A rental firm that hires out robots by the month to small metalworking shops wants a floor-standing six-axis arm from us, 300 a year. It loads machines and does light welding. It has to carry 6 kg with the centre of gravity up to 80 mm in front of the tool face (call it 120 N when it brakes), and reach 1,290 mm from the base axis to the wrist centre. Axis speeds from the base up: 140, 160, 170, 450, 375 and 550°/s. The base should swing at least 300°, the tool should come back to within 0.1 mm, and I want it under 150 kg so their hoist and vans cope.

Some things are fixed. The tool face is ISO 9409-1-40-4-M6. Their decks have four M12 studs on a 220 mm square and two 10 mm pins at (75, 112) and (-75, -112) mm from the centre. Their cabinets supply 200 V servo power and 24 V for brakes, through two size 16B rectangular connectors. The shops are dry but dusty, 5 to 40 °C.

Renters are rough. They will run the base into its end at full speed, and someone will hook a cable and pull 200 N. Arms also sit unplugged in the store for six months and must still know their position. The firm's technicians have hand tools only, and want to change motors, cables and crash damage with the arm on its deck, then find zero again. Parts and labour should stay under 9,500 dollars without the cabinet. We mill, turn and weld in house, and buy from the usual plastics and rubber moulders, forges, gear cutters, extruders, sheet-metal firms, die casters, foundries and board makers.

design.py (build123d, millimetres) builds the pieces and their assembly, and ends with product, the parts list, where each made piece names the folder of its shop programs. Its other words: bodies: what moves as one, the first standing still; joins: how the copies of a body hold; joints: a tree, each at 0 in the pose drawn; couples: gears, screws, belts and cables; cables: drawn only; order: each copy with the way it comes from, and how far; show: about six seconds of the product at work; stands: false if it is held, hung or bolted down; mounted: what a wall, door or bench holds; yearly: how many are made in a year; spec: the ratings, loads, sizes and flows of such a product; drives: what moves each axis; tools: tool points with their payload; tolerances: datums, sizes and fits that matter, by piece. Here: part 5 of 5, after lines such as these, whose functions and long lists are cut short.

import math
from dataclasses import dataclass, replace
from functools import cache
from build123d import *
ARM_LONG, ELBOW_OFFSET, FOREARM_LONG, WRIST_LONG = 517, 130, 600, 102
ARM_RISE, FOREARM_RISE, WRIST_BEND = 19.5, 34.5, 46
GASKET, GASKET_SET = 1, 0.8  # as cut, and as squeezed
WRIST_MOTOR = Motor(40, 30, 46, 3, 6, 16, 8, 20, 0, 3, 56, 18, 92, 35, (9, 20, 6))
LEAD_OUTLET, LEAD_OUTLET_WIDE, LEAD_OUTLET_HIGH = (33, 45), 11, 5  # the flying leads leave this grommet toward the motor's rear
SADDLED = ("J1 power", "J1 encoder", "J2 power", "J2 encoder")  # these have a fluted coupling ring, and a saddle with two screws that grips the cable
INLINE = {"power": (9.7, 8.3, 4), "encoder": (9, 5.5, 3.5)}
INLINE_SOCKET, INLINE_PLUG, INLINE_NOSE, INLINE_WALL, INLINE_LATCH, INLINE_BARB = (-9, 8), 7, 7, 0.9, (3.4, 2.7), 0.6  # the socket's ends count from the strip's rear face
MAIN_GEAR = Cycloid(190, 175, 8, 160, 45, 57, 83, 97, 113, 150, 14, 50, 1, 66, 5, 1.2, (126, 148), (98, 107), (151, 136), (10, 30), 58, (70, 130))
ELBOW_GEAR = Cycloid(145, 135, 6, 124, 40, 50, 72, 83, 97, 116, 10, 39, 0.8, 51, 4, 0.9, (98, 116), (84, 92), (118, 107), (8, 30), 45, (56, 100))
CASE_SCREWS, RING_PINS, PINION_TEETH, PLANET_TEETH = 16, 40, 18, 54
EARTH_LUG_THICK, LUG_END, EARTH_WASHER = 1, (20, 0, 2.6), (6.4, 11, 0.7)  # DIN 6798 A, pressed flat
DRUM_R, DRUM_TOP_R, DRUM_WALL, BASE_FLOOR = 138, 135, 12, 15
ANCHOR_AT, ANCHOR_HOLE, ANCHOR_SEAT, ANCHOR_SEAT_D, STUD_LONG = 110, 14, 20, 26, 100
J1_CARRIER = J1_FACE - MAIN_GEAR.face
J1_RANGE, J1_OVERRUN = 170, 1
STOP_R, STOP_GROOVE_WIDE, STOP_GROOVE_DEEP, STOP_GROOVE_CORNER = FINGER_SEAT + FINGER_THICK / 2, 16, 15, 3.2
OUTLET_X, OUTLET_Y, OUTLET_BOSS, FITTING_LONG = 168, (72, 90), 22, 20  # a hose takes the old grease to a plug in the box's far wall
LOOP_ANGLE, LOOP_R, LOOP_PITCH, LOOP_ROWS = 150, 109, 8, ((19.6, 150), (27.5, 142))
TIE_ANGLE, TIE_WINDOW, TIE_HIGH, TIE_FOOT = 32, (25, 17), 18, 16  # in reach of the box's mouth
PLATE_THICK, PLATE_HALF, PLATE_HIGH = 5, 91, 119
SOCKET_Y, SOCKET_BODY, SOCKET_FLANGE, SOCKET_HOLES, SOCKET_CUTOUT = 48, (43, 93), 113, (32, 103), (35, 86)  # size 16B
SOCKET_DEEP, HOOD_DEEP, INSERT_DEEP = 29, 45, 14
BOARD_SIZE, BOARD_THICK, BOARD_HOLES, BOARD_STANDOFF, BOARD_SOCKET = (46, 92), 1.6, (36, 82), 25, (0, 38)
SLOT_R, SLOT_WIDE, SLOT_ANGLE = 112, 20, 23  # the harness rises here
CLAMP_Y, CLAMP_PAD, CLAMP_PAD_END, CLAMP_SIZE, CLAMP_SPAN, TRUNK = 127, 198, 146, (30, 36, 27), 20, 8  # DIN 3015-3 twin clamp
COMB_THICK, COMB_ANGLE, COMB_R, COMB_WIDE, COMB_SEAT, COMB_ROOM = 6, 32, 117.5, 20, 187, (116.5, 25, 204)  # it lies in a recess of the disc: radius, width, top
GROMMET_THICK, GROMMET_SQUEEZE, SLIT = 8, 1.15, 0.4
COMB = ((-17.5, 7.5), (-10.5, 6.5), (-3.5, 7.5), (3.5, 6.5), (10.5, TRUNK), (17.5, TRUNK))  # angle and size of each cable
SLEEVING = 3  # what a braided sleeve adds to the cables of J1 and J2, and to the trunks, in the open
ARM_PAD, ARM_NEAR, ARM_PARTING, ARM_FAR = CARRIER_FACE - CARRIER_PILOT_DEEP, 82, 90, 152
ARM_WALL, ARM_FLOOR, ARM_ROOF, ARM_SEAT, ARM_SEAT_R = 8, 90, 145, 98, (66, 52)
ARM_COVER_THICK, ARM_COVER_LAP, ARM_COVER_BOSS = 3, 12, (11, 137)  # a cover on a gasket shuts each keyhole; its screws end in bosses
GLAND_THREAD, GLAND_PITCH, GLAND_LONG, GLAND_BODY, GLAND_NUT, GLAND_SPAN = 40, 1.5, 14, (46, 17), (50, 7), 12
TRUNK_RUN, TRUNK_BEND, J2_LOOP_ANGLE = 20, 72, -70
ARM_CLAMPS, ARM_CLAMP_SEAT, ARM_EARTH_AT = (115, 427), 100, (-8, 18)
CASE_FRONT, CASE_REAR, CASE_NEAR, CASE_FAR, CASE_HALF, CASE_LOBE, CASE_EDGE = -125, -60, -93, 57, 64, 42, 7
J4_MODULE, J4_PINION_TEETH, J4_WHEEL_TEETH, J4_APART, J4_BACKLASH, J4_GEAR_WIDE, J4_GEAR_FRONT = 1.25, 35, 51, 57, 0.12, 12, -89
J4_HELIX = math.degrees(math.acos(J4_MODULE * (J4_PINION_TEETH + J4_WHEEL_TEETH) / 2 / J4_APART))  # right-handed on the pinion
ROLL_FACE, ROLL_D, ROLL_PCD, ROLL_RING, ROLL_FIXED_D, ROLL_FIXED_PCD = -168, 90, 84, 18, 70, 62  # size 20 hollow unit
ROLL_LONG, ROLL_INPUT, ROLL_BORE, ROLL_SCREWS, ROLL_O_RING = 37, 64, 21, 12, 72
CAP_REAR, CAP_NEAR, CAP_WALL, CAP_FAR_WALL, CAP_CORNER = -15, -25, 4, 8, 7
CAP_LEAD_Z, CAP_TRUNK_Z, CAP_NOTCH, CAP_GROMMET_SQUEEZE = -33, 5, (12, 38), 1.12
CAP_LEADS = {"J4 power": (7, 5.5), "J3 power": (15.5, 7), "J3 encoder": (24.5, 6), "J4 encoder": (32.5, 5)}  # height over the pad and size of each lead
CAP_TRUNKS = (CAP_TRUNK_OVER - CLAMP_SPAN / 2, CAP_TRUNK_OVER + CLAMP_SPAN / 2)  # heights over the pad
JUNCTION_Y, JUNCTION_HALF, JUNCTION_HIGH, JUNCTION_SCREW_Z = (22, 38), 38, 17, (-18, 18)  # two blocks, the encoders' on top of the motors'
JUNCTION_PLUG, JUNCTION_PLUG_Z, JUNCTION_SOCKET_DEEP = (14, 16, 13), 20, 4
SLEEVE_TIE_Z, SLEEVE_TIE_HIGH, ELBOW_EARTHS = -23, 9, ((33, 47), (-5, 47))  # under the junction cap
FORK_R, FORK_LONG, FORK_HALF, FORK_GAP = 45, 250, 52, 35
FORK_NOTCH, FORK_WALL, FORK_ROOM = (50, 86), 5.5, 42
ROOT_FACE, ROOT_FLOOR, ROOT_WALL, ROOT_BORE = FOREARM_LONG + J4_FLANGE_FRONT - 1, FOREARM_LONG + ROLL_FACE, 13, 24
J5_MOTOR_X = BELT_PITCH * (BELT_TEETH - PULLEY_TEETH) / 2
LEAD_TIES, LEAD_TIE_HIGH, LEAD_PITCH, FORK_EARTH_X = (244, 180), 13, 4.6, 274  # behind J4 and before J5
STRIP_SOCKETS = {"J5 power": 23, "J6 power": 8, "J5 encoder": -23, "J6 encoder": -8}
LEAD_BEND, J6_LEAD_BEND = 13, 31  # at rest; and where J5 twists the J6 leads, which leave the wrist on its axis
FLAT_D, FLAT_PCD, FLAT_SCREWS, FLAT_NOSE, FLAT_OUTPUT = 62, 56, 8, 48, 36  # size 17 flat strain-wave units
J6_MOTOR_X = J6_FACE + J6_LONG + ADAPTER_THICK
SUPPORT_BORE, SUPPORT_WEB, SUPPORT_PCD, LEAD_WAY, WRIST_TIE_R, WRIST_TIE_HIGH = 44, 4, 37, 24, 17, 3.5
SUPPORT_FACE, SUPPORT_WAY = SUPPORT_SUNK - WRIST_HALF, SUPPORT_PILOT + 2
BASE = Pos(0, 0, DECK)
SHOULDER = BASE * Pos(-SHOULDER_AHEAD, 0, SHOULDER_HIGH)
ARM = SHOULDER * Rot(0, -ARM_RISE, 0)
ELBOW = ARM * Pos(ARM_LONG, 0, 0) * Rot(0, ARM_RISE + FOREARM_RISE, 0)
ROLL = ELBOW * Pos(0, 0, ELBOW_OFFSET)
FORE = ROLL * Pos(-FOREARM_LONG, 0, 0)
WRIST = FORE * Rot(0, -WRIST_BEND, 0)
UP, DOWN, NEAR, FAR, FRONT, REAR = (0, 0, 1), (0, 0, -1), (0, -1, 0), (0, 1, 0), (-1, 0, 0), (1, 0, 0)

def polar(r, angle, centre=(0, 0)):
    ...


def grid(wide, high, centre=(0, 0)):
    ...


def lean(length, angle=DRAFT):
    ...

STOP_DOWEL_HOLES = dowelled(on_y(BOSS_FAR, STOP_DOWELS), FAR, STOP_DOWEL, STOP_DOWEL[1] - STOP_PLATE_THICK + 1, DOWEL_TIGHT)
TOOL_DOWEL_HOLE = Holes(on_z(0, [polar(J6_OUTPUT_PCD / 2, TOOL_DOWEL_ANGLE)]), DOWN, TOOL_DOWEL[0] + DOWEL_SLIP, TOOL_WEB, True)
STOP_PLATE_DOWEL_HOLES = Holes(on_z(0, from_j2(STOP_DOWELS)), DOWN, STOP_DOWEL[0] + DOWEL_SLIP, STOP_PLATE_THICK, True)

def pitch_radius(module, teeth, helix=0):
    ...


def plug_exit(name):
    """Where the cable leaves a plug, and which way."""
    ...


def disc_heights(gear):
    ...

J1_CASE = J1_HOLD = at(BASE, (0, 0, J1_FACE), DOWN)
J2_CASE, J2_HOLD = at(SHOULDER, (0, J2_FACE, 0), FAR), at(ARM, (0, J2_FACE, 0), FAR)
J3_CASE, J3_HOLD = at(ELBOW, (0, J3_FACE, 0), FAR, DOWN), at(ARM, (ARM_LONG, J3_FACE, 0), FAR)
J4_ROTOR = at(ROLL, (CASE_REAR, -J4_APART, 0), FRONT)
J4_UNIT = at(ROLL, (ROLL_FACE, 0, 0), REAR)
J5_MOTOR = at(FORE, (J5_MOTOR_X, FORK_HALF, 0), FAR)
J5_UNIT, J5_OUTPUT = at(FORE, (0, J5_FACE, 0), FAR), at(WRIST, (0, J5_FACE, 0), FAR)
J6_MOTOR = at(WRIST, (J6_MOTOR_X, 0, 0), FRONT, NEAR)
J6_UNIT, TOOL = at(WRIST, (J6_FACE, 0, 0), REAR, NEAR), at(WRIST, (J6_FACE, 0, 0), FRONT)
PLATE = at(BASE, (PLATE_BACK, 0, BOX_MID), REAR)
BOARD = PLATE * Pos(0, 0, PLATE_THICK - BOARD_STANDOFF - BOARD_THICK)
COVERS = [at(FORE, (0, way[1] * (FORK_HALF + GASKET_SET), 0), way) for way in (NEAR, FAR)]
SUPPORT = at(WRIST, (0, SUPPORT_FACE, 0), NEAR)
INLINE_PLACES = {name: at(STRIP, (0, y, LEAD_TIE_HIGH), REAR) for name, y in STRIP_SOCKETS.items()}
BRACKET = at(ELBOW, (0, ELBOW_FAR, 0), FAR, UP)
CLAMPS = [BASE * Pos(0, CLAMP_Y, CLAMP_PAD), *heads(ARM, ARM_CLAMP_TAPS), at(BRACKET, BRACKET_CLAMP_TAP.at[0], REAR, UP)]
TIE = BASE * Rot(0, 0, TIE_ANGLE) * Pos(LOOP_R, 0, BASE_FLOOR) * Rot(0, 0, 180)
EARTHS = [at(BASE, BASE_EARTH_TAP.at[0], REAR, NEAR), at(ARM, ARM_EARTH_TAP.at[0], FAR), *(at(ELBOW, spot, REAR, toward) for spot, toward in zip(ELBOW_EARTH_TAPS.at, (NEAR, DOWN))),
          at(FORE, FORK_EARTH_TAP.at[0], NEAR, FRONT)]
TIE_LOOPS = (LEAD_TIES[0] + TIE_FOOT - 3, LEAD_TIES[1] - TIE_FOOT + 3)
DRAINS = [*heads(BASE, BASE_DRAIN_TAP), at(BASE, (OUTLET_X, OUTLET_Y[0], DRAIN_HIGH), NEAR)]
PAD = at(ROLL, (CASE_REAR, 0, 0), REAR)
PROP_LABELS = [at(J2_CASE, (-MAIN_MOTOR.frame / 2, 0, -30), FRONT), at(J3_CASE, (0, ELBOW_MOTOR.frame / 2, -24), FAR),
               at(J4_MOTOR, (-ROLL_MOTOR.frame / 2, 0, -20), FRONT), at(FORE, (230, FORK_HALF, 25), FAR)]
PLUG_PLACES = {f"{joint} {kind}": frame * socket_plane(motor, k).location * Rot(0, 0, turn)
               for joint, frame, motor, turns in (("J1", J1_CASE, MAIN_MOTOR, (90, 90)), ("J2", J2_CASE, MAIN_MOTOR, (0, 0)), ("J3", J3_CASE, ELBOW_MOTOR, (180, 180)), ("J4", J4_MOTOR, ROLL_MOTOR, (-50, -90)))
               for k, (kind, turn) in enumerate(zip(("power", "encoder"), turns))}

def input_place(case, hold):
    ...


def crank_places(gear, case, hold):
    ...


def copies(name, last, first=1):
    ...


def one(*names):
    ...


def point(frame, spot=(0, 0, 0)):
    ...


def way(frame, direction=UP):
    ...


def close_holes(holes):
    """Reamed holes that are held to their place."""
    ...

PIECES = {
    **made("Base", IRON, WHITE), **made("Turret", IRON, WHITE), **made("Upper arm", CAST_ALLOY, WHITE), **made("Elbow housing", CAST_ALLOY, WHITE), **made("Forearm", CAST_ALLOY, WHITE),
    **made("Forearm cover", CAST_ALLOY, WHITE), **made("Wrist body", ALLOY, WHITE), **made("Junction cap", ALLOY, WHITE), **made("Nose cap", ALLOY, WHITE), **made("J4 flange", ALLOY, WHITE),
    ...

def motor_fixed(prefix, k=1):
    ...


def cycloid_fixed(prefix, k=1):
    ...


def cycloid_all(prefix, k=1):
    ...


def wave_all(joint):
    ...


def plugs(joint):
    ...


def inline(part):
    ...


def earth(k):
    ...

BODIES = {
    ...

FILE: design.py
    "upper arm": [*one("Upper arm", "J2 clamp ring", "J3 clamp ring", "J3 reducer carrier", "J3 carrier O-ring"), "Main reducer carrier-2", "Main carrier O-ring-2", *copies("Main carrier screw", 12, 7), *copies("J3 carrier screw", 6),
                  "Main carrier dowel-2", "J3 carrier dowel-1", *copies("Hoist ring", 2), *earth(2), *copies("Twin clamp", 3, 2), *copies("Arm clamp screw", 2), *copies("Grease plug", 5, 4),
                  *one("J2 gasket", "J3 gasket", "J2 cover", "J3 cover"), *copies("Arm cover screw", 16), *copies("Trunk gland", 2), *copies("Gland nut", 2)],
    "elbow": [*one("Elbow housing", "J3 bumper", "J3 bumper screw", "J3 case O-ring", "J3 motor O-ring", "J4 motor O-ring", "J4 flange", "J4 flange dowel", "J4 circular spline", "J4 crossed roller", "J4 flange O-ring", "J4 spigot O-ring"),
              *one("Sleeve seal", "Sleeve tie", "Sleeve tie screw", "Cap gasket", "Junction cap", "Cap grommet"), *copies("Trunk grommet", 2), *copies("Junction block", 2), *copies("Junction plug", 2),
              *one("Clamp bracket", "Elbow clamp screw"), "Twin clamp-4", *copies("Prop label", 3, 2), *copies("Bracket screw", 2), *earth(4),
              *cycloid_fixed("J3 reducer"), *copies("J3 case screw", CASE_SCREWS), *motor_fixed("J3 motor"), *copies("J3 motor screw", 4), *motor_fixed("J4 motor"), *copies("J4 motor screw", 4), *copies("Grease plug", 8, 6), *earth(3),
              *copies("J4 flange screw", ROLL_SCREWS), *copies("J4 tie screw", 4), *copies("Junction screw", 2), *copies("Cap screw", 4), *plugs("J3"), *plugs("J4")],
    "forearm": [*one("Forearm", "J4 flexspline", "J4 output O-ring", "Cable sleeve", "Motor slide", "Tension block", "Tension bolt", "Belt", "J5 circular spline", "J5 crossed roller", "Support bearing outer", "Socket strip"), "Prop label-4",
                *copies("J4 output screw", ROLL_SCREWS), *copies("Sleeve screw", 3), *copies("Cover gasket", 2), *copies("Forearm cover", 2), *copies("Cover screw", 16), *motor_fixed("Wrist motor", 1), *inline("socket"), *inline("plug"), *earth(5),
                *copies("Wrist motor screw", 4), *copies("Slide screw", 4), *copies("Block screw", 2), *copies("J5 case screw", FLAT_SCREWS), *copies("Strip screw", 2), *copies("Lead tie", 2), *copies("Lead tie screw", 2)],
    "wrist": [*one("Wrist body", "J5 flexspline", "J6 adapter", "J6 circular spline", "J6 crossed roller", "Nose cap"), *copies("J5 output screw", 6), *motor_fixed("Wrist motor", 2),
              *one("Support ring", "Support bearing inner", "Snap ring", "Wrist tie", "Wrist tie screw"), *copies("Support screw", 4), *copies("Wrist motor screw", 8, 5), *copies("Nose screw", FLAT_SCREWS)],
    "flange": [*one("Tool flange", "Flange dowel", "J6 flexspline"), *copies("Flange screw", 4)],
    "J1 rotor": one("Main motor rotor", "Main key", "Main pinion", "Main draw bolt"),
    "J2 rotor": ["Main motor rotor-2", "Main key-2", "Main pinion-2", "Main draw bolt-2"],
    "J3 rotor": one("J3 motor rotor", "J3 key", "Elbow pinion", "J3 draw bolt"),
    "J4 rotor": one("J4 motor rotor", "J4 key", "J4 pinion", "J4 pinion screw"),
    "J4 wave": [*one("J4 wave generator", "J4 wheel"), *copies("J4 wheel screw", 4)],
    "J5 rotor": ["Wrist motor rotor-1", "Pulley-2", "Pulley set screw-2"],
    "J5 wave": one("J5 wave generator", "Pulley", "Pulley set screw"),
    "J6 rotor": ["Wrist motor rotor-2", *one("J6 wave generator", "J6 set screw")],
}


def hinge(name, on, frame, direction=UP, moves=None, limits=None):
    return {"name": name, "type": "hinge", "on": on, "moves": moves or name, "at": point(frame), "axis": way(frame, direction), **({"range": limits} if limits else {})}


# The ranges are the controller's; it also keeps the wrist off the base and the floor. J4 to J6 have no stops
JOINTS = [
    hinge("J1", "base", BASE * Pos(0, 0, J1_CARRIER + 25), UP, "turret", [-J1_RANGE, J1_RANGE]),
    hinge("J2", "turret", J2_CASE * Pos(0, 0, MAIN_GEAR.front), DOWN, "upper arm", [5 - ARM_RISE, 245 - ARM_RISE]),  # 85 degrees back to 155 forward
    hinge("J3", "upper arm", J3_CASE * Pos(0, 0, ELBOW_GEAR.front), DOWN, "elbow", [-160, 44]),  # from 34 degrees past straight to 5 short of the bumper
    hinge("J4", "elbow", J4_UNIT * Pos(0, 0, 13), DOWN, "forearm", [-210, 210]),
    hinge("J5", "forearm", FORE, NEAR, "wrist", [-130 - WRIST_BEND, 130 - WRIST_BEND]),
    hinge("J6", "wrist", J6_UNIT * Pos(0, 0, 6), DOWN, "flange", [-2700, 2700]),
    hinge("J4 wave", "elbow", J4_UNIT * Pos(0, 0, 30), DOWN), hinge("J4 rotor", "elbow", J4_ROTOR),
    hinge("J5 wave", "forearm", J5_UNIT * Pos(0, 0, 22), DOWN), hinge("J5 rotor", "forearm", J5_MOTOR, DOWN),
    hinge("J6 rotor", "wrist", J6_MOTOR),
]
COUPLES = [
    {"follows": "J4 wave", "drive": "J4", "ratio": -50, "between": one("J4 wave generator", "J4 flexspline"), "unit": True},
    {"follows": "J4 rotor", "drive": "J4 wave", "ratio": -J4_WHEEL_TEETH / J4_PINION_TEETH, "between": one("J4 pinion", "J4 wheel")},
    {"follows": "J5 wave", "drive": "J5", "ratio": -80, "between": one("J5 wave generator", "J5 flexspline"), "unit": True},
    {"follows": "J5 rotor", "drive": "J5 wave", "between": ["Pulley-2", "Pulley-1"], "belt": "Belt-1"},
    {"follows": "J6 rotor", "drive": "J6", "ratio": -50, "between": one("J6 wave generator", "J6 flexspline"), "unit": True},
]
# In each cycloidal reducer the pinion turns two cranks, which swing two discs against the pins of the case
for joint, gear, case, hold, carrier, sense, prefix, first, pinion in (("J1", MAIN_GEAR, J1_CASE, J1_HOLD, "base", -1, "Main reducer", 1, "Main pinion-1"),
                                                                       ("J2", MAIN_GEAR, J2_CASE, J2_HOLD, "upper arm", 1, "Main reducer", 2, "Main pinion-2"),
                                                                       ("J3", ELBOW_GEAR, J3_CASE, J3_HOLD, "upper arm", -1, "J3 reducer", 1, "Elbow pinion-1")):
    cranks, discs = (copies(f"{prefix} {part}", 2 * first, 2 * first - 1) for part in ("crank", "disc"))
    crank_frames = crank_places(gear, case, hold)
    for k, letter in enumerate("ab"):
        BODIES[f"{joint} crank {letter}"], BODIES[f"{joint} disc {letter}"] = [cranks[k]], [discs[k]]
        JOINTS += [hinge(f"{joint} crank {letter}", carrier, crank_frames[k] * Pos(0, 0, gear.front)),
                   hinge(f"{joint} disc {letter}", f"{joint} crank {letter}", crank_frames[k] * Pos((-1) ** k * gear.throw, 0, disc_heights(gear)[k]))]
        COUPLES += [{"follows": f"{joint} crank {letter}", "drive": joint, "ratio": sense * RING_PINS, "between": [discs[k], f"{prefix} case-{first}"] if sense < 0 else [cranks[k], f"{prefix} carrier-{first}"], "unit": True},
                    {"follows": f"{joint} disc {letter}", "drive": f"{joint} crank {letter}", "ratio": -1, "between": [discs[k], cranks[k]], "unit": True}]
    JOINTS.append(hinge(f"{joint} rotor", carrier, hold))
    COUPLES.append({"follows": f"{joint} rotor", "drive": f"{joint} crank a", "ratio": -PLANET_TEETH / PINION_TEETH, "between": [pinion, cranks[0]]})


def station(body, frame, spot, direction):
    return [body, point(frame, spot), way(frame, direction)]


def bend(body, frame, start, along, toward, r, angles=(0, 30, 60, 90)):
    """Stations round an arc that leaves its start along one direction and turns toward another."""
    along, toward = Vector(along), Vector(toward).normalized()
    return [station(body, frame, Vector(start) + (along * v + toward * (1 - u)) * r, along * u + toward * v) for u, v in (polar(1, angle) for angle in angles)]


def into_plug(body, name):
    end, out = plug_exit(name)
    return station(body, PLUG_PLACES[name], end, -out)


def circling(body, r, angle, z, onward, rise=0):
    """A station on a circle about J1."""
    return station(body, BASE * Rot(0, 0, angle), (r, 0, z), (0, onward, rise))


def j1_loop(k):
    """From a base socket along the floor, back in a rolling U, and up through its slot in the comb. The cables of J2 and the power cable of J1 make the inner row of the band."""
    (angle, _), column, (low, high) = COMB[k], (-1, 0, 1, -1, 1, 0)[k], LOOP_ROWS[k < 3]
    socket_y, socket_z = ((-SOCKET_Y - 6, 4), (SOCKET_Y - 6, 4), (-SOCKET_Y + 6, 4), (SOCKET_Y - 6, -20), (-SOCKET_Y, -20), (SOCKET_Y + 6, -20))[k]
    r, tied, bend, rise = LOOP_R + column * LOOP_PITCH, TIE_HIGH + (LOOP_PITCH if k < 3 else -LOOP_PITCH) / 2, (high - low) / 2, COMB_SEAT - GROMMET_THICK - high
    onward = lambda run: math.degrees(run / r)
    entry = station("base", BASE, (160, -22 + column * LOOP_PITCH, BASE_FLOOR + tied + 22), (-1, 0.9, -0.35)) if socket_y < 0 else station("base", BASE, (150, 26 + column * 4, BASE_FLOOR + tied + 16), (-1, -0.1, -0.45))
    return [station("base", PLATE, (socket_y, socket_z, PLATE_THICK - INSERT_DEEP), DOWN), entry,
            *(station("base", TIE, (-column * LOOP_PITCH, 3 - TIE_FOOT + end, tied), NEAR) for end in (5, -4)),
            *(circling("base", r, at, low, 1) for at in (65, 95, 125, LOOP_ANGLE)),
            *(circling("base", r, LOOP_ANGLE + onward(run), low + bend + up, -up, run) for run, up in (polar(bend, at) for at in (-45, 0, 45))),
            *(circling("turret", r, at, high, -1) for at in (LOOP_ANGLE, 120, 90, 60)),
            circling("turret", r, angle + onward(rise), high, -1), *(circling("turret", SLOT_R, angle, z, 0, 1) for z in (high + rise, COMB_SEAT + COMB_THICK))]


def sleeved(k, *stations):
    """A cable of J1 or J2, and the sleeve that it wears from the comb to its plug."""
    loop, d = j1_loop(k), COMB[k][1]
    return cable(d, *loop, *stations), cable(d + SLEEVING, circling("turret", SLOT_R, COMB[k][0], COMB_SEAT + COMB_THICK + 8, 0, 1), *stations)


def trunk(k, lane, over):
    """On from the comb, through the upper arm, to its junction block behind J4; and the sleeves that it wears from clamp to gland at J2 and at J3."""
    bore, z, apart, half = CLAMP_SIZE[2] / 2, lane * CLAMP_SPAN / 2, lane * GLAND_SPAN / 2, CLAMP_SIZE[0] / 2
    gland, inside = ARM_FAR + GASKET_SET + ARM_COVER_THICK + GLAND_BODY[1], ARM_FAR - ARM_CLAMP_SEAT - bore
    j2_loop = [*bend("turret", CLAMPS[0], (-half, z, bore), FRONT, (0, 1, 1), TRUNK_BEND, (0, 35, 70)),
               *bend("turret", SHOULDER * Rot(0, -J2_LOOP_ANGLE, 0), (-apart, gland + TRUNK_RUN, 0), NEAR, REAR, TRUNK_BEND + apart, (-135, -90, -45)),
               *(station("upper arm", ARM, (0, y, apart), NEAR) for y in (gland + TRUNK_RUN, gland))]
    start = (ELBOW.inverse() * ARM * Pos(ARM_LONG, gland + TRUNK_RUN, apart)).position
    across = Vector(CASE_REAR + over, start.Y, ELBOW_OFFSET + CAP_TRUNK_Z) - start
    j3_loop = [*(station("upper arm", ARM, (ARM_LONG, y, apart), FAR) for y in (gland, gland + TRUNK_RUN)),
               *bend("elbow", ELBOW, start, FAR, across, across.length / 2, (45, 90, 135, 180)), station("elbow", CLAMPS[3], (half, z, bore), FRONT)]
    in_arm = [*bend("upper arm", ARM, (0, ARM_FAR, apart), NEAR, REAR, inside), *(station("upper arm", ARM, (x + end, ARM_CLAMP_SEAT + bore, z), REAR) for x in ARM_CLAMPS for end in (-half, half)),
              *bend("upper arm", ARM, (ARM_LONG, ARM_FAR, apart), FAR, FRONT, inside, (-90, -60, -30, 0))]
    whole = [*j1_loop(k), circling("turret", CLAMP_Y + z, 48, 238 + 8 * lane, 1), station("turret", CLAMPS[0], (half + 3, z, bore), FRONT), *j2_loop, *in_arm, *j3_loop,
             station("elbow", PAD, (JUNCTION_Y[1], CAP_TRUNK_Z, over), FRONT)]
    return cable(TRUNK, *whole), cable(TRUNK + SLEEVING, *j2_loop), cable(TRUNK + SLEEVING, *j3_loop)


def out_of_cap(name, *way_on):
    """From a junction block through the grommet, and by (place, direction) on the elbow to a plug of J3 or J4."""
    over, d = CAP_LEADS[name]
    inside = [station("elbow", PAD, (across, CAP_LEAD_Z, over - lower), FRONT) for across, lower in ((JUNCTION_Y[0], 2.5), (CAP_NEAR + CAP_WALL + 2, 0), (CAP_NEAR, 0))]
    return cable(d, *inside, *(station("elbow", ELBOW, *bend) for bend in way_on), into_plug("elbow", name))


def through_tie(k, y, z, onward=FRONT):
    return [station("forearm", FORE, (TIE_LOOPS[k] + end * onward[0], y, z), onward) for end in (-4, 4)]


def through_sleeve(y, z):
    """From the tie on the elbow to the one in the forearm: J4 twists the loose cores over these 290 mm."""
    return [*(station("elbow", PAD, (y, z, over), DOWN) for over in (SLEEVE_TIE_HIGH + 4, 0)), station("forearm", ROLL, (ROLL_FACE - ROOT_WALL - 60, y, z), FRONT), *through_tie(0, FORK_ROOM - LEAD_TIE_HIGH + y, z)]


def across_forearm(y, z):
    """On from that tie, toward the near cheek."""
    return bend("forearm", FORE, (TIE_LOOPS[0] - 4, FORK_ROOM - LEAD_TIE_HIGH + y, z), FRONT, NEAR, LEAD_BEND + LEAD_PITCH / 2 + y, (30, 60, 90))


def wrist_lead(name):
    """From a junction plug through J4 to its plug at the socket strip: power above, encoders below."""
    joint, kind = name.split()
    (long, wide, _), y, z = JUNCTION_PLUG, LEAD_PITCH / 2 * (1 if joint == "J5" else -1), math.copysign(LEAD_PITCH / 2, STRIP_SOCKETS[name])
    tie, plug = (y, z, SLEEVE_TIE_HIGH + 6), Vector(JUNCTION_Y[0] - long / 2, JUNCTION_PLUG_Z + 3 if z > 0 else wide / 2 - JUNCTION_PLUG_Z - z)
    start = (bend("elbow", PAD, tie, DOWN, plug, plug.length / 2, range(-180, 1, 30)) if z > 0 else
             [station("elbow", PAD, Vector(tie) + plug + (0, 0, LEAD_BEND - 0.6 * y), -plug), *bend("elbow", PAD, tie, DOWN, plug, LEAD_BEND - 0.6 * y, range(-90, 1, 30))])
    end = bend("forearm", INLINE_PLACES[name], (0, 0, INLINE_SOCKET[1] + INLINE_PLUG), DOWN, NEAR, LEAD_BEND, (-90, -60, -30, 0))
    return cable(INLINE[kind][2], *start, *through_sleeve(y, z), *across_forearm(y, z), *end)


def into_socket(name):
    return station("forearm", INLINE_PLACES[name], (0, 0, INLINE_SOCKET[0]), UP)


def j5_lead(kind):
    """Along the motor, out by the front window and round to its socket."""
    z, out = STRIP_SOCKETS[f"J5 {kind}"], (WRIST_MOTOR.frame + LEAD_OUTLET_HIGH) / 2
    start = station("forearm", FORE, (J5_MOTOR_X - out, FORK_HALF - LEAD_OUTLET[1], math.copysign(LEAD_PITCH / 2, z)), NEAR)
    return cable(INLINE[kind][2], start, *bend("forearm", FORE, (J5_MOTOR_X - out - 6, LEAD_BEND - FORK_HALF - LEAD_TIE_HIGH, z), NEAR, REAR, LEAD_BEND), into_socket(f"J5 {kind}"))


def j6_lead(kind):
    """Out of the wrist on the J5 axis and along under the near cover to its socket. J5 twists the loose cores over the 180 mm between the tie on the wrist and the one on the forearm; their length and bend stay."""
    z, y = math.copysign(LEAD_PITCH / 2, STRIP_SOCKETS[f"J6 {kind}"]), SUPPORT_FACE - SUPPORT_WEB - WRIST_TIE_HIGH - 2
    in_wrist = [*bend("wrist", WRIST, (J6_MOTOR_X + LEAD_OUTLET[1], -(WRIST_MOTOR.frame + LEAD_OUTLET_HIGH) / 2, z), REAR, NEAR, LEAD_BEND), station("wrist", WRIST, (0, y, z), NEAR)]
    return cable(INLINE[kind][2], *in_wrist, *bend("forearm", FORE, (0, y, z), NEAR, REAR, J6_LEAD_BEND, (45, 90)), *through_tie(1, -FORK_HALF - LEAD_TIE_HIGH, z, REAR), into_socket(f"J6 {kind}"))


def cable(d, *stations, finish="black rubber"):
    return {"d": d, "finish": finish, "through": list(stations)}


def earth_wire(d, body, lug, *stations):
    return cable(d, *stations, station(body, lug, LUG_END, FRONT), finish="green and yellow plastic")


# The mains breaker, the servo amplifiers, the fused 24 V supply, the brake relays and the two-channel stop circuit stand in the controller's cabinet;
# its emergency stop cuts the amplifiers' supply and drops all six brakes. Two cables bring everything to the base sockets.
# Rails:
#   motor power, 200 V three-phase from six amplifiers, with earth, on the near socket: J1 and J2 9 A (20 A peak, two contacts a phase), J3 4.1 A (7.5 A), J4 1.5 A (4 A), J5 and J6 1.1 A (2.2 A);
#     the amplifiers limit these peaks to the reducers' peak torque
#   brakes, 24 V 3 A from the cabinet's supply through one relay an axis, on the near socket: J1 and J2 0.8 A, J3 0.4 A, J4 to J6 0.3 A. With the motors, they take 33 of its 48 contacts
#   encoders, 5 V 1 A from the amplifiers, with a serial pair each that also brings the motor's temperature, on the far socket
#   encoder backup, 3.6 V 0.5 mA from the battery board, into the far socket's insert
# Cables, all of fine-stranded, thin-walled cores for continuous flexing:
#   earth: from the near socket to a screw in the base, in the power trunk to a screw each in the upper arm and the elbow, from a second screw there through J4 to one in the forearm, and in each power cable
#     to the motor's frame; turret and wrist are earthed by that core and the motor's bare mounting face, not through a joint. Each lug lies on a bare, machined seat
#   J1 and J2: a power cable (4 x 1.5 and a brake pair) and a screened encoder cable each, from the sockets to the motor's plugs
#   J3 to J6: one power trunk (4 x 1, 9 x 0.34 and 5 x 0.25) and one screened encoder trunk (7 pairs), rated for a twist of 360 degrees a metre;
#     each is potted into a junction block of its own, which has the leads of J3 and J4
#   J5 and J6: the wrist harness, loose torsion-rated cores in four braided sleeves, from the junction plugs to four in-line plugs under the near cover; from there the motors' own leads, of the same kind.
#     Both are tied at each end of the lengths that J4 and J5 twist
CABLES = [
    *sleeved(0, circling("turret", SLOT_R, COMB[0][0], 210, 0, 1), station("turret", BASE, (86, -42, 244), (-1, -0.6, 0.5)), station("turret", BASE, (48, -63, 251), (-1, -0.3, 0.05)),
             station("turret", BASE, (0, -68, 252), FRONT), station("turret", BASE, (-42, -92, 301), (-0.1, -0.6, 1)), into_plug("turret", "J2 power")),
    *sleeved(1, circling("turret", SLOT_R, COMB[1][0], 222, 0, 1), station("turret", BASE, (90, -38, 258), (-0.75, -0.55, 0.35)), station("turret", BASE, (54, -64, 267), (-1, -0.3, 0)),
             station("turret", BASE, (11, -68, 268), (-1, -0.1, 0.1)), station("turret", BASE, (-27, -112, 308), (0, -1, 0.3)), into_plug("turret", "J2 encoder")),
    *sleeved(2, station("turret", BASE, (121, -4, 276), UP), into_plug("turret", "J1 power")),
    *sleeved(3, station("turret", BASE, (132, 5, 234), (1, -0.1, 0.8)), station("turret", BASE, (158, 0, 274), UP), into_plug("turret", "J1 encoder")),
    *trunk(4, 1, CAP_TRUNKS[0]),
    *trunk(5, -1, CAP_TRUNKS[1]),
    out_of_cap("J3 power", ((-32, -50, 76), (0.55, -0.1, -0.8)), ((10, -56, 58), (1, -0.15, -0.25)), ((69, -68, 3), (0.6, -0.2, -0.8)), ((98, -101, -107), (-0.8, -0.35, -0.55))),
    out_of_cap("J3 encoder", ((-19, -46, 82), (1, 0, -0.8)), ((20, -46, 62), (1, -0.1, -0.5)), ((74, -57, 3), (0.7, -0.3, -1)), ((102, -91, -111), (-1, -0.4, -0.8))),
    out_of_cap("J4 power", ((-46, -60, 76), (0.4, -1, -0.7)), ((-5, -104, 47), (1, -0.4, 0)), ((17, -98, 65), (0, 0.7, 1))),
    out_of_cap("J4 encoder", ((-8, -42, 90), (1, 0.1, -0.4)), ((20, -73, 52), (0.3, -1, -0.7)), ((47, -83, 50), (1, 0.6, 0.7))),
    *map(wrist_lead, STRIP_SOCKETS), *map(j5_lead, INLINE), *map(j6_lead, INLINE),
    earth_wire(3.5, "base", EARTHS[0], station("base", PLATE, (-SOCKET_Y, -34, PLATE_THICK - INSERT_DEEP), DOWN), station("base", BASE, (135, -56, 50), (-1, 0, 0.2))),
    earth_wire(2.5, "upper arm", EARTHS[1], station("upper arm", CLAMPS[1], (-CLAMP_SIZE[0] / 2, -CLAMP_SPAN / 2 - 4, CLAMP_SIZE[2] / 2), FRONT), station("upper arm", ARM, (38, ARM_SEAT + 14, ARM_EARTH_AT[1]), FRONT)),
    earth_wire(2.5, "elbow", EARTHS[2], station("elbow", PAD, (JUNCTION_Y[0], ELBOW_EARTHS[0][1] - 17, LUG_END[2]), FRONT), *bend("elbow", EARTHS[2], LUG_END, FRONT, FAR, 8.5, range(-180, 0, 30))),
    earth_wire(2.5, "forearm", EARTHS[4], *bend("elbow", EARTHS[3], LUG_END, REAR, UP, 9, (0, 45, 90)), *bend("elbow", PAD, (0, 0, SLEEVE_TIE_HIGH + 16), DOWN, (-5, 18, 0), 9.3, (-180, -135, -90, -45, 0)),
               *through_sleeve(0, 0), *across_forearm(0, 0), *bend("forearm", EARTHS[4], LUG_END, FRONT, DOWN, LEAD_BEND, (-90, -45))),
    cable(2.5, station("base", BOARD, (*BOARD_SOCKET, BOARD_THICK), UP), station("base", BOARD, (11, 33, 16), (1, -0.4, 0)), station("base", PLATE, (SOCKET_Y - 16.5, 30, -4), REAR)),
    cable(8, station("base", DRAINS[0], (0, 0, FITTING_LONG), UP), station("base", DRAINS[1], (0, 0, FITTING_LONG), DOWN), finish="clear"),  # the J1 drain hose
]


def put(names, frame=None, direction=UP, travel=60):
    return {"put": [names] if isinstance(names, str) else names, **({"from": way(frame, direction), "travel": travel} if frame else {})}


def group(name, *steps):
    return {"group": name, "steps": list(steps)}


def geared_motor(name, prefix, k, frame, key, pinion, *fixings):
    """A motor with its O-ring, key and pinion, built on the bench."""
    return group(name, put([*motor_fixed(prefix, k), f"{prefix} rotor-{k}"]), put(f"{prefix} O-ring-{k}", frame), put(key, frame, REAR, 20), put(pinion, frame), *(put(part, frame, UP, 100) for part in fixings))


# The base stands on an open assembly stand. The harnesses are made and tested on the bench, with their plugs. Their contact modules lead the way down through the arm and, with J1 at 90 degrees,
# through the turret's slot to the box's mouth; then the ties are shut, and the slit grommets, the comb and the split clamps go round them. They come out the same way, with the robot bolted down.
# The modules also pass the arm's covers and their gland nuts; the split glands are shut last, with J2 and J3 in the middle of their ranges.
# The wrist harness goes through the J4 sleeve from the rear, one end at a time: the earth lug, the two power plugs, then the two smaller encoder plugs. The wrist motors go in with their leads first.
# Each diamond pin is pressed in with a setting gauge that holds its lands along the circle.
# The carriers' faces (round each screw and dowel), the faces of the wrist's reducers, the J6 adapter and the sleeve's flange get flange sealant, which is not drawn
ORDER = [
    put("Base-1"), *(put(name, BASE, REAR, 130) for name in (*earth(1), "Drain fitting-1")), {"put": ["Drain fitting-2"], "path": [[0, -12, 0], [70, 0, 0]]}, put("Grease plug-1", BASE, FAR),
    {"put": ["Loop liner-1"], "in_place": "wound"}, {"put": ["Harness tie-1"], "path": [[0, 0, 5], [-4, -3, 0], [0, 0, 150]]}, put("Tie screw-1", BASE, UP, 160),
    put(copies("Shelf spacer", 2), BASE), put("Loop shelf-1", BASE), put(copies("Shelf screw", 2), BASE, UP, 80), put("Felt ring-1", BASE),
    group("turret", put("Turret-1"), put("Motor flange-1", J1_CASE, UP, 80), put("Main case O-ring-1", J1_CASE), put(cycloid_all("Main reducer", 1), J1_CASE),
          put(copies("Main case screw", CASE_SCREWS), J1_CASE, UP, 80), put(one("Main carrier O-ring", "Main carrier dowel"), J1_CASE)),
    put("@turret", BASE, UP, 80), put(copies("Main carrier screw", 6), BASE, DOWN, 140), {"put": ["J1 stop-1"], "path": [[0, 0, -STOP_GROOVE_DEEP], [0, 40, 0]]}, put(copies("J1 stop screw", 4), BASE, FAR),
    put(copies("Anchor stud", 4), BASE, DOWN, STUD_LONG),  # on site, the finished robot is lowered onto its studs
    *({"put": [f"{name}-{k + 1}"], "path": [[0, 0, 66], [0, y, 0]]} for name in ("Anchor washer", "Anchor nut") for k, (x, y) in enumerate(grid(ANCHOR_AT, ANCHOR_AT))),
    geared_motor("J1 motor", "Main motor", 1, input_place(J1_CASE, J1_HOLD), *one("Main key", "Main pinion", "Main draw bolt")),
    put("Grease plug-2", BASE), put("@J1 motor", BASE, UP, 450), put(copies("Main motor screw", 4), BASE, UP, 200), put("Lifting eye-1", BASE),
    put("Motor flange-2", J2_CASE, UP, 110), put("Main case O-ring-2", J2_CASE), put(cycloid_all("Main reducer", 2), J2_CASE), put(copies("Main case screw", 2 * CASE_SCREWS, CASE_SCREWS + 1), J2_CASE, UP, 80),
    put(copies("Stop plate dowel", 2), J2_CASE), put("Stop plate-1", J2_CASE), put([*copies("Stop plate screw", 4), *copies("J2 bumper", 2)], J2_CASE), put(copies("J2 bumper screw", 2), J2_CASE, UP, 80),
    put(["Main carrier O-ring-2", "Main carrier dowel-2"], J2_CASE), put("Upper arm-1", J2_CASE), put("J2 clamp ring-1", J2_CASE, UP, 80),
    put([*copies("Main carrier screw", 12, 7), *copies("Grease plug", 5, 4), *copies("Hoist ring", 2)], J2_CASE, UP, 110),
    geared_motor("J2 motor", "Main motor", 2, input_place(J2_CASE, J2_HOLD), "Main key-2", "Main pinion-2", "Main draw bolt-2"),

    put("Grease plug-3", J2_CASE, DOWN), put("@J2 motor", J2_CASE, DOWN, 150), put(copies("Main motor screw", 8, 5), J2_CASE, DOWN, 180),
    group("elbow", put("Elbow housing-1"), put("J3 case O-ring-1", J3_CASE), put(cycloid_all("J3 reducer"), J3_CASE), put([*copies("J3 case screw", CASE_SCREWS), "J3 bumper-1"], J3_CASE),
          put([*one("J3 bumper screw", "J3 carrier O-ring", "J3 carrier dowel"), *copies("Grease plug", 8, 7)], J3_CASE), put("Grease plug-6", J3_CASE, DOWN), put("Sleeve seal-1", ROLL, REAR)),
    put("@elbow", J3_CASE, DOWN), put("J3 clamp ring-1", J3_CASE, UP, 80), put(copies("J3 carrier screw", 6), J3_CASE, UP, 110),
    geared_motor("J3 motor", "J3 motor", 1, input_place(J3_CASE, J3_HOLD), *one("J3 key", "Elbow pinion", "J3 draw bolt")),
    put("@J3 motor", J3_CASE, DOWN, 130), put(copies("J3 motor screw", 4), J3_CASE, DOWN, 160),
    group("J6 motor", put([*motor_fixed("Wrist motor", 2), "Wrist motor rotor-2"]), put("J6 adapter-1", J6_MOTOR), put(copies("Wrist motor screw", 8, 5), J6_MOTOR),
          put("J6 wave generator-1", J6_MOTOR), put("J6 set screw-1", J6_MOTOR, REAR, 40)),
    group("support", put("Support ring-1"), put(one("Support bearing inner", "Support bearing outer"), SUPPORT), {"put": ["Snap ring-1"], "in_place": "wound"}),
    group("J5 motor", put([*motor_fixed("Wrist motor", 1), "Wrist motor rotor-1"]), put("Motor slide-1", J5_MOTOR), put(copies("Wrist motor screw", 4), J5_MOTOR)),
    group("forearm", put("Forearm-1"), put("Wrist body-1", FORE, FRONT, 110), put(wave_all("J5"), FORE, FAR), put(copies("J5 case screw", FLAT_SCREWS), FORE, FAR), put(copies("J5 output screw", 6), FORE, NEAR, 100),
          put("Pulley-1", FORE, FAR), put("Pulley set screw-1", FORE, REAR, 14), put("@J6 motor", J6_MOTOR, UP, 110), put("@support", FORE, NEAR), put(copies("Support screw", 4), FORE, NEAR),
          *(put(name, FORE, NEAR) for name in (*one("Wrist tie", "Wrist tie screw", "Socket strip"), copies("Strip screw", 2))),
          put(wave_all("J6")[:3], J6_MOTOR), put("Nose cap-1", J6_MOTOR), put(copies("Nose screw", FLAT_SCREWS), J6_MOTOR), put("Flange dowel-1", J6_MOTOR), put("Tool flange-1", J6_MOTOR), put(copies("Flange screw", 4), J6_MOTOR),
          put("@J5 motor", FORE, FAR, 110), put("Belt-1", FORE, FAR), put("Pulley-2", FORE, FAR), put("Pulley set screw-2", FORE, FRONT, 14),
          put(copies("Lead tie", 2), FORE, NEAR, 110), put(copies("Lead tie screw", 2), FORE, NEAR, 110), put("Tension block-1", FORE, FAR), put(copies("Block screw", 2), FORE, FAR), put("Tension bolt-1", FORE, REAR, 40), put(copies("Slide screw", 4), FORE, FAR),
          put("Cable sleeve-1", FORE, REAR), put(copies("Sleeve screw", 3), FORE, REAR, 120), put("J4 output O-ring-1", FORE, REAR, 120), put(wave_all("J4"), FORE, REAR, 120), put(copies("J4 output screw", ROLL_SCREWS), FORE, REAR, 120),
          put("J4 spigot O-ring-1", FORE, REAR, 90), put("J4 flange-1", FORE, REAR, 120), put(one("J4 flange O-ring", "J4 flange dowel"), FORE, REAR, 90), put(copies("J4 flange screw", ROLL_SCREWS), FORE, REAR, 90), put("J4 wheel-1", FORE, REAR), put(copies("J4 wheel screw", 4), FORE, REAR)),
    put("@forearm", ROLL, FRONT, 90), put(copies("J4 tie screw", 4), ROLL, REAR, 90),
    geared_motor("J4 motor", "J4 motor", 1, J4_ROTOR, *one("J4 key", "J4 pinion", "J4 pinion screw")),
    {**put("@J4 motor", ROLL, REAR, 32), "lead": round(2 * math.pi * pitch_radius(J4_MODULE, J4_PINION_TEETH, J4_HELIX) / lean(1, J4_HELIX), 1), "at": point(J4_ROTOR)},
    put(copies("J4 motor screw", 4), ROLL, REAR, 100),
    put("Cap gasket-1", ROLL, REAR), *(put(name, ROLL, REAR) for name in (*earth(3), *earth(4), *one("Sleeve tie", "Sleeve tie screw"), *copies("Junction block", 2))), put(copies("Junction screw", 2), ROLL, REAR),
    put(copies("Junction plug", 2), ROLL, NEAR, 6), *(put(name, FORE, NEAR) for name in earth(5)), {"put": inline("socket"), "path": [[12 * v for v in way(FORE, FRONT)], [0, -30, 0]]}, put(inline("plug"), FORE, REAR, 12),
    *(group(f"{name} plug", put(f"{name} plug-1"), put(copies("Saddle screw", 2 * k + 2, 2 * k + 1), PLUG_PLACES[name], NEAR)) for k, name in enumerate(SADDLED)),
    *(put(f"@{name} plug" if name in SADDLED else f"{name} plug-1", frame, UP, 10) for name, frame in PLUG_PLACES.items()),
    group("cap", put("Junction cap-1"), put(one("Cap grommet", "Trunk grommet"), ROLL, FRONT), put("Trunk grommet-2", ROLL, FRONT)), put("@cap", ROLL, REAR), put(copies("Cap screw", 4), ROLL, REAR),
    put("Clamp bracket-1", BRACKET), put(copies("Bracket screw", 2), BRACKET), put("Twin clamp-4", CLAMPS[3]), put("Elbow clamp screw-1", CLAMPS[3]),
    *(put(name, ARM, FAR, 70) for name in earth(2)), put(copies("Twin clamp", 3, 2), ARM, FAR), put(copies("Arm clamp screw", 2), ARM, FAR, 80), put("Twin clamp-1", BASE, FAR), put("Turret clamp screw-1", BASE, UP, 40),
    *(step for k, joint in enumerate(("J2", "J3"), 1) for step in (group(f"{joint} cover", put(f"{joint} cover-1"), put(f"Trunk gland-{k}", ARM, FAR), put(f"Gland nut-{k}", ARM, NEAR)),
                                                                   put(f"{joint} gasket-1", ARM, FAR), put(f"@{joint} cover", ARM, FAR))), put(copies("Arm cover screw", 16), ARM, FAR),
    put("Harness grommet-1", BASE, UP, 45), put("Harness comb-1", BASE, UP, 80), put(copies("Comb screw", 2), BASE, UP, 90),
    *(put(f"Prop label-{k}", frame) for k, frame in enumerate(PROP_LABELS, 1)),
    *(step for k, frame in enumerate(COVERS) for step in (put(f"Cover gasket-{k + 1}", frame), put(f"Forearm cover-{k + 1}", frame), put(copies("Cover screw", 8 * k + 8, 8 * k + 1), frame))),
    group("connector plate", put("Connector plate-1"), put(copies("Board standoff", 4), PLATE), put("Battery board-1", PLATE, DOWN), put(copies("Board screw", 4), PLATE, DOWN), put(copies("Base socket", 2), PLATE), put(copies("Socket screw", 8), PLATE)),
    put("Plate gasket-1", PLATE), put("@connector plate", PLATE), put(copies("Plate screw", 8), PLATE), put("Battery gasket-1", PLATE), put("Battery cover-1", PLATE), put(copies("Battery cover screw", 2), PLATE),
    *(put([f"Hood-{k}", f"Hood gland-{k}", *copies("Hood lever", 4 * k, 4 * k - 3)], PLATE) for k in (1, 2)),
]

# The standoffs are self-clinching
PRESSED = [one("Harness grommet", "Turret"), one("Cap grommet", "Junction cap"), one("Sleeve seal", "Elbow housing"),
           one("J4 flange dowel", "J4 flange"), one("Flange dowel", "J6 flexspline"), *([name, "Connector plate-1"] for name in copies("Board standoff", 4)), *([name, "Turret-1"] for name in copies("Stop plate dowel", 2)),
           one("J3 carrier dowel", "J3 reducer carrier"), *([f"Main carrier dowel-{k}", f"Main reducer carrier-{k}"] for k in (1, 2))]

product = {
    "name": "Six-axis industrial robot arm, 6 kg",
    "yearly": 300,
    "pieces": PIECES,
    "bodies": BODIES,
    "joins": [*([*pair, "press"] for pair in PRESSED), ["Loop liner-1", "Base-1", "glue"], ["Felt ring-1", "Base-1", "glue"],
              *([f"Prop label-{k}", on, "glue"] for k, on in enumerate(("Main motor stator-2", "J3 motor stator-1", "J4 motor stator-1", "Forearm-1"), 1)),
              *([socket, "Socket strip-1", "snap"] for socket in inline("socket")), *([plug, socket, "snap"] for plug, socket in zip(inline("plug"), inline("socket")))],
    "joints": JOINTS,
    "couples": COUPLES,
    # Rated and peak torque: the lesser of the reducer's rating and what the motor gives through it
    "drives": [
        {"joint": "J1", "by": one("Main motor stator", "Main motor rotor"), "rated": 412, "peak": 1029, "speed": 140, "brake": True},
        {"joint": "J2", "by": ["Main motor stator-2", "Main motor rotor-2"], "rated": 412, "peak": 1029, "speed": 160, "brake": True},
        {"joint": "J3", "by": one("J3 motor stator", "J3 motor rotor"), "rated": 167, "peak": 412, "speed": 170, "brake": True},
        {"joint": "J4", "by": one("J4 motor stator", "J4 motor rotor"), "rated": 28, "peak": 73, "speed": 450, "brake": True},
        {"joint": "J5", "by": one("Wrist motor stator", "Wrist motor rotor"), "rated": 15, "peak": 29, "speed": 375, "brake": True},
        {"joint": "J6", "by": ["Wrist motor stator-2", "Wrist motor rotor-2"], "rated": 11, "peak": 23, "speed": 550, "brake": True},
    ],
    "tools": [{"on": "Tool flange-1", "at": point(WRIST, (-WRIST_LONG, 0, 0)), "payload_kg": 6}],
    "tolerances": {"Turret": close_holes(STOP_DOWEL_HOLES), "Stop plate": close_holes(STOP_PLATE_DOWEL_HOLES), "Tool flange": close_holes(TOOL_DOWEL_HOLE)},
    "cables": CABLES,
    "order": ORDER,
    "show": [
        {"move": {"J1": -50, "J2": 95, "J3": -45, "J4": 0, "J5": 29, "J6": 0}, "seconds": 1.5},
        {"move": {"J2": 122, "J3": -48, "J5": 5}, "seconds": 0.6},
        {"move": {"J2": 85, "J3": -35, "J5": 29}, "seconds": 0.6},
        {"move": {"J1": 125, "J4": 90, "J5": -10, "J6": 180}, "seconds": 1.6},
        {"move": {"J2": 120, "J3": -55, "J4": 0, "J5": 14, "J6": 270}, "seconds": 0.8},
        {"move": {"J1": 0, "J2": 0, "J3": 0, "J4": 0, "J5": 0, "J6": 0}, "seconds": 1.6},
    ],
    "stands": False,
    "mounted": ["Base-1", *copies("Anchor stud", 4)],
    "spec": {"grams": 130000, "volts": 200, "mates": [["Tool flange-1", "PCD 40"]],
             "loads": [{"on": "Tool flange-1", "newtons": 120, "way": list(DOWN), "at": point(WRIST, (-WRIST_LONG, 0, 0))}]},  # the payload at 2 g
}
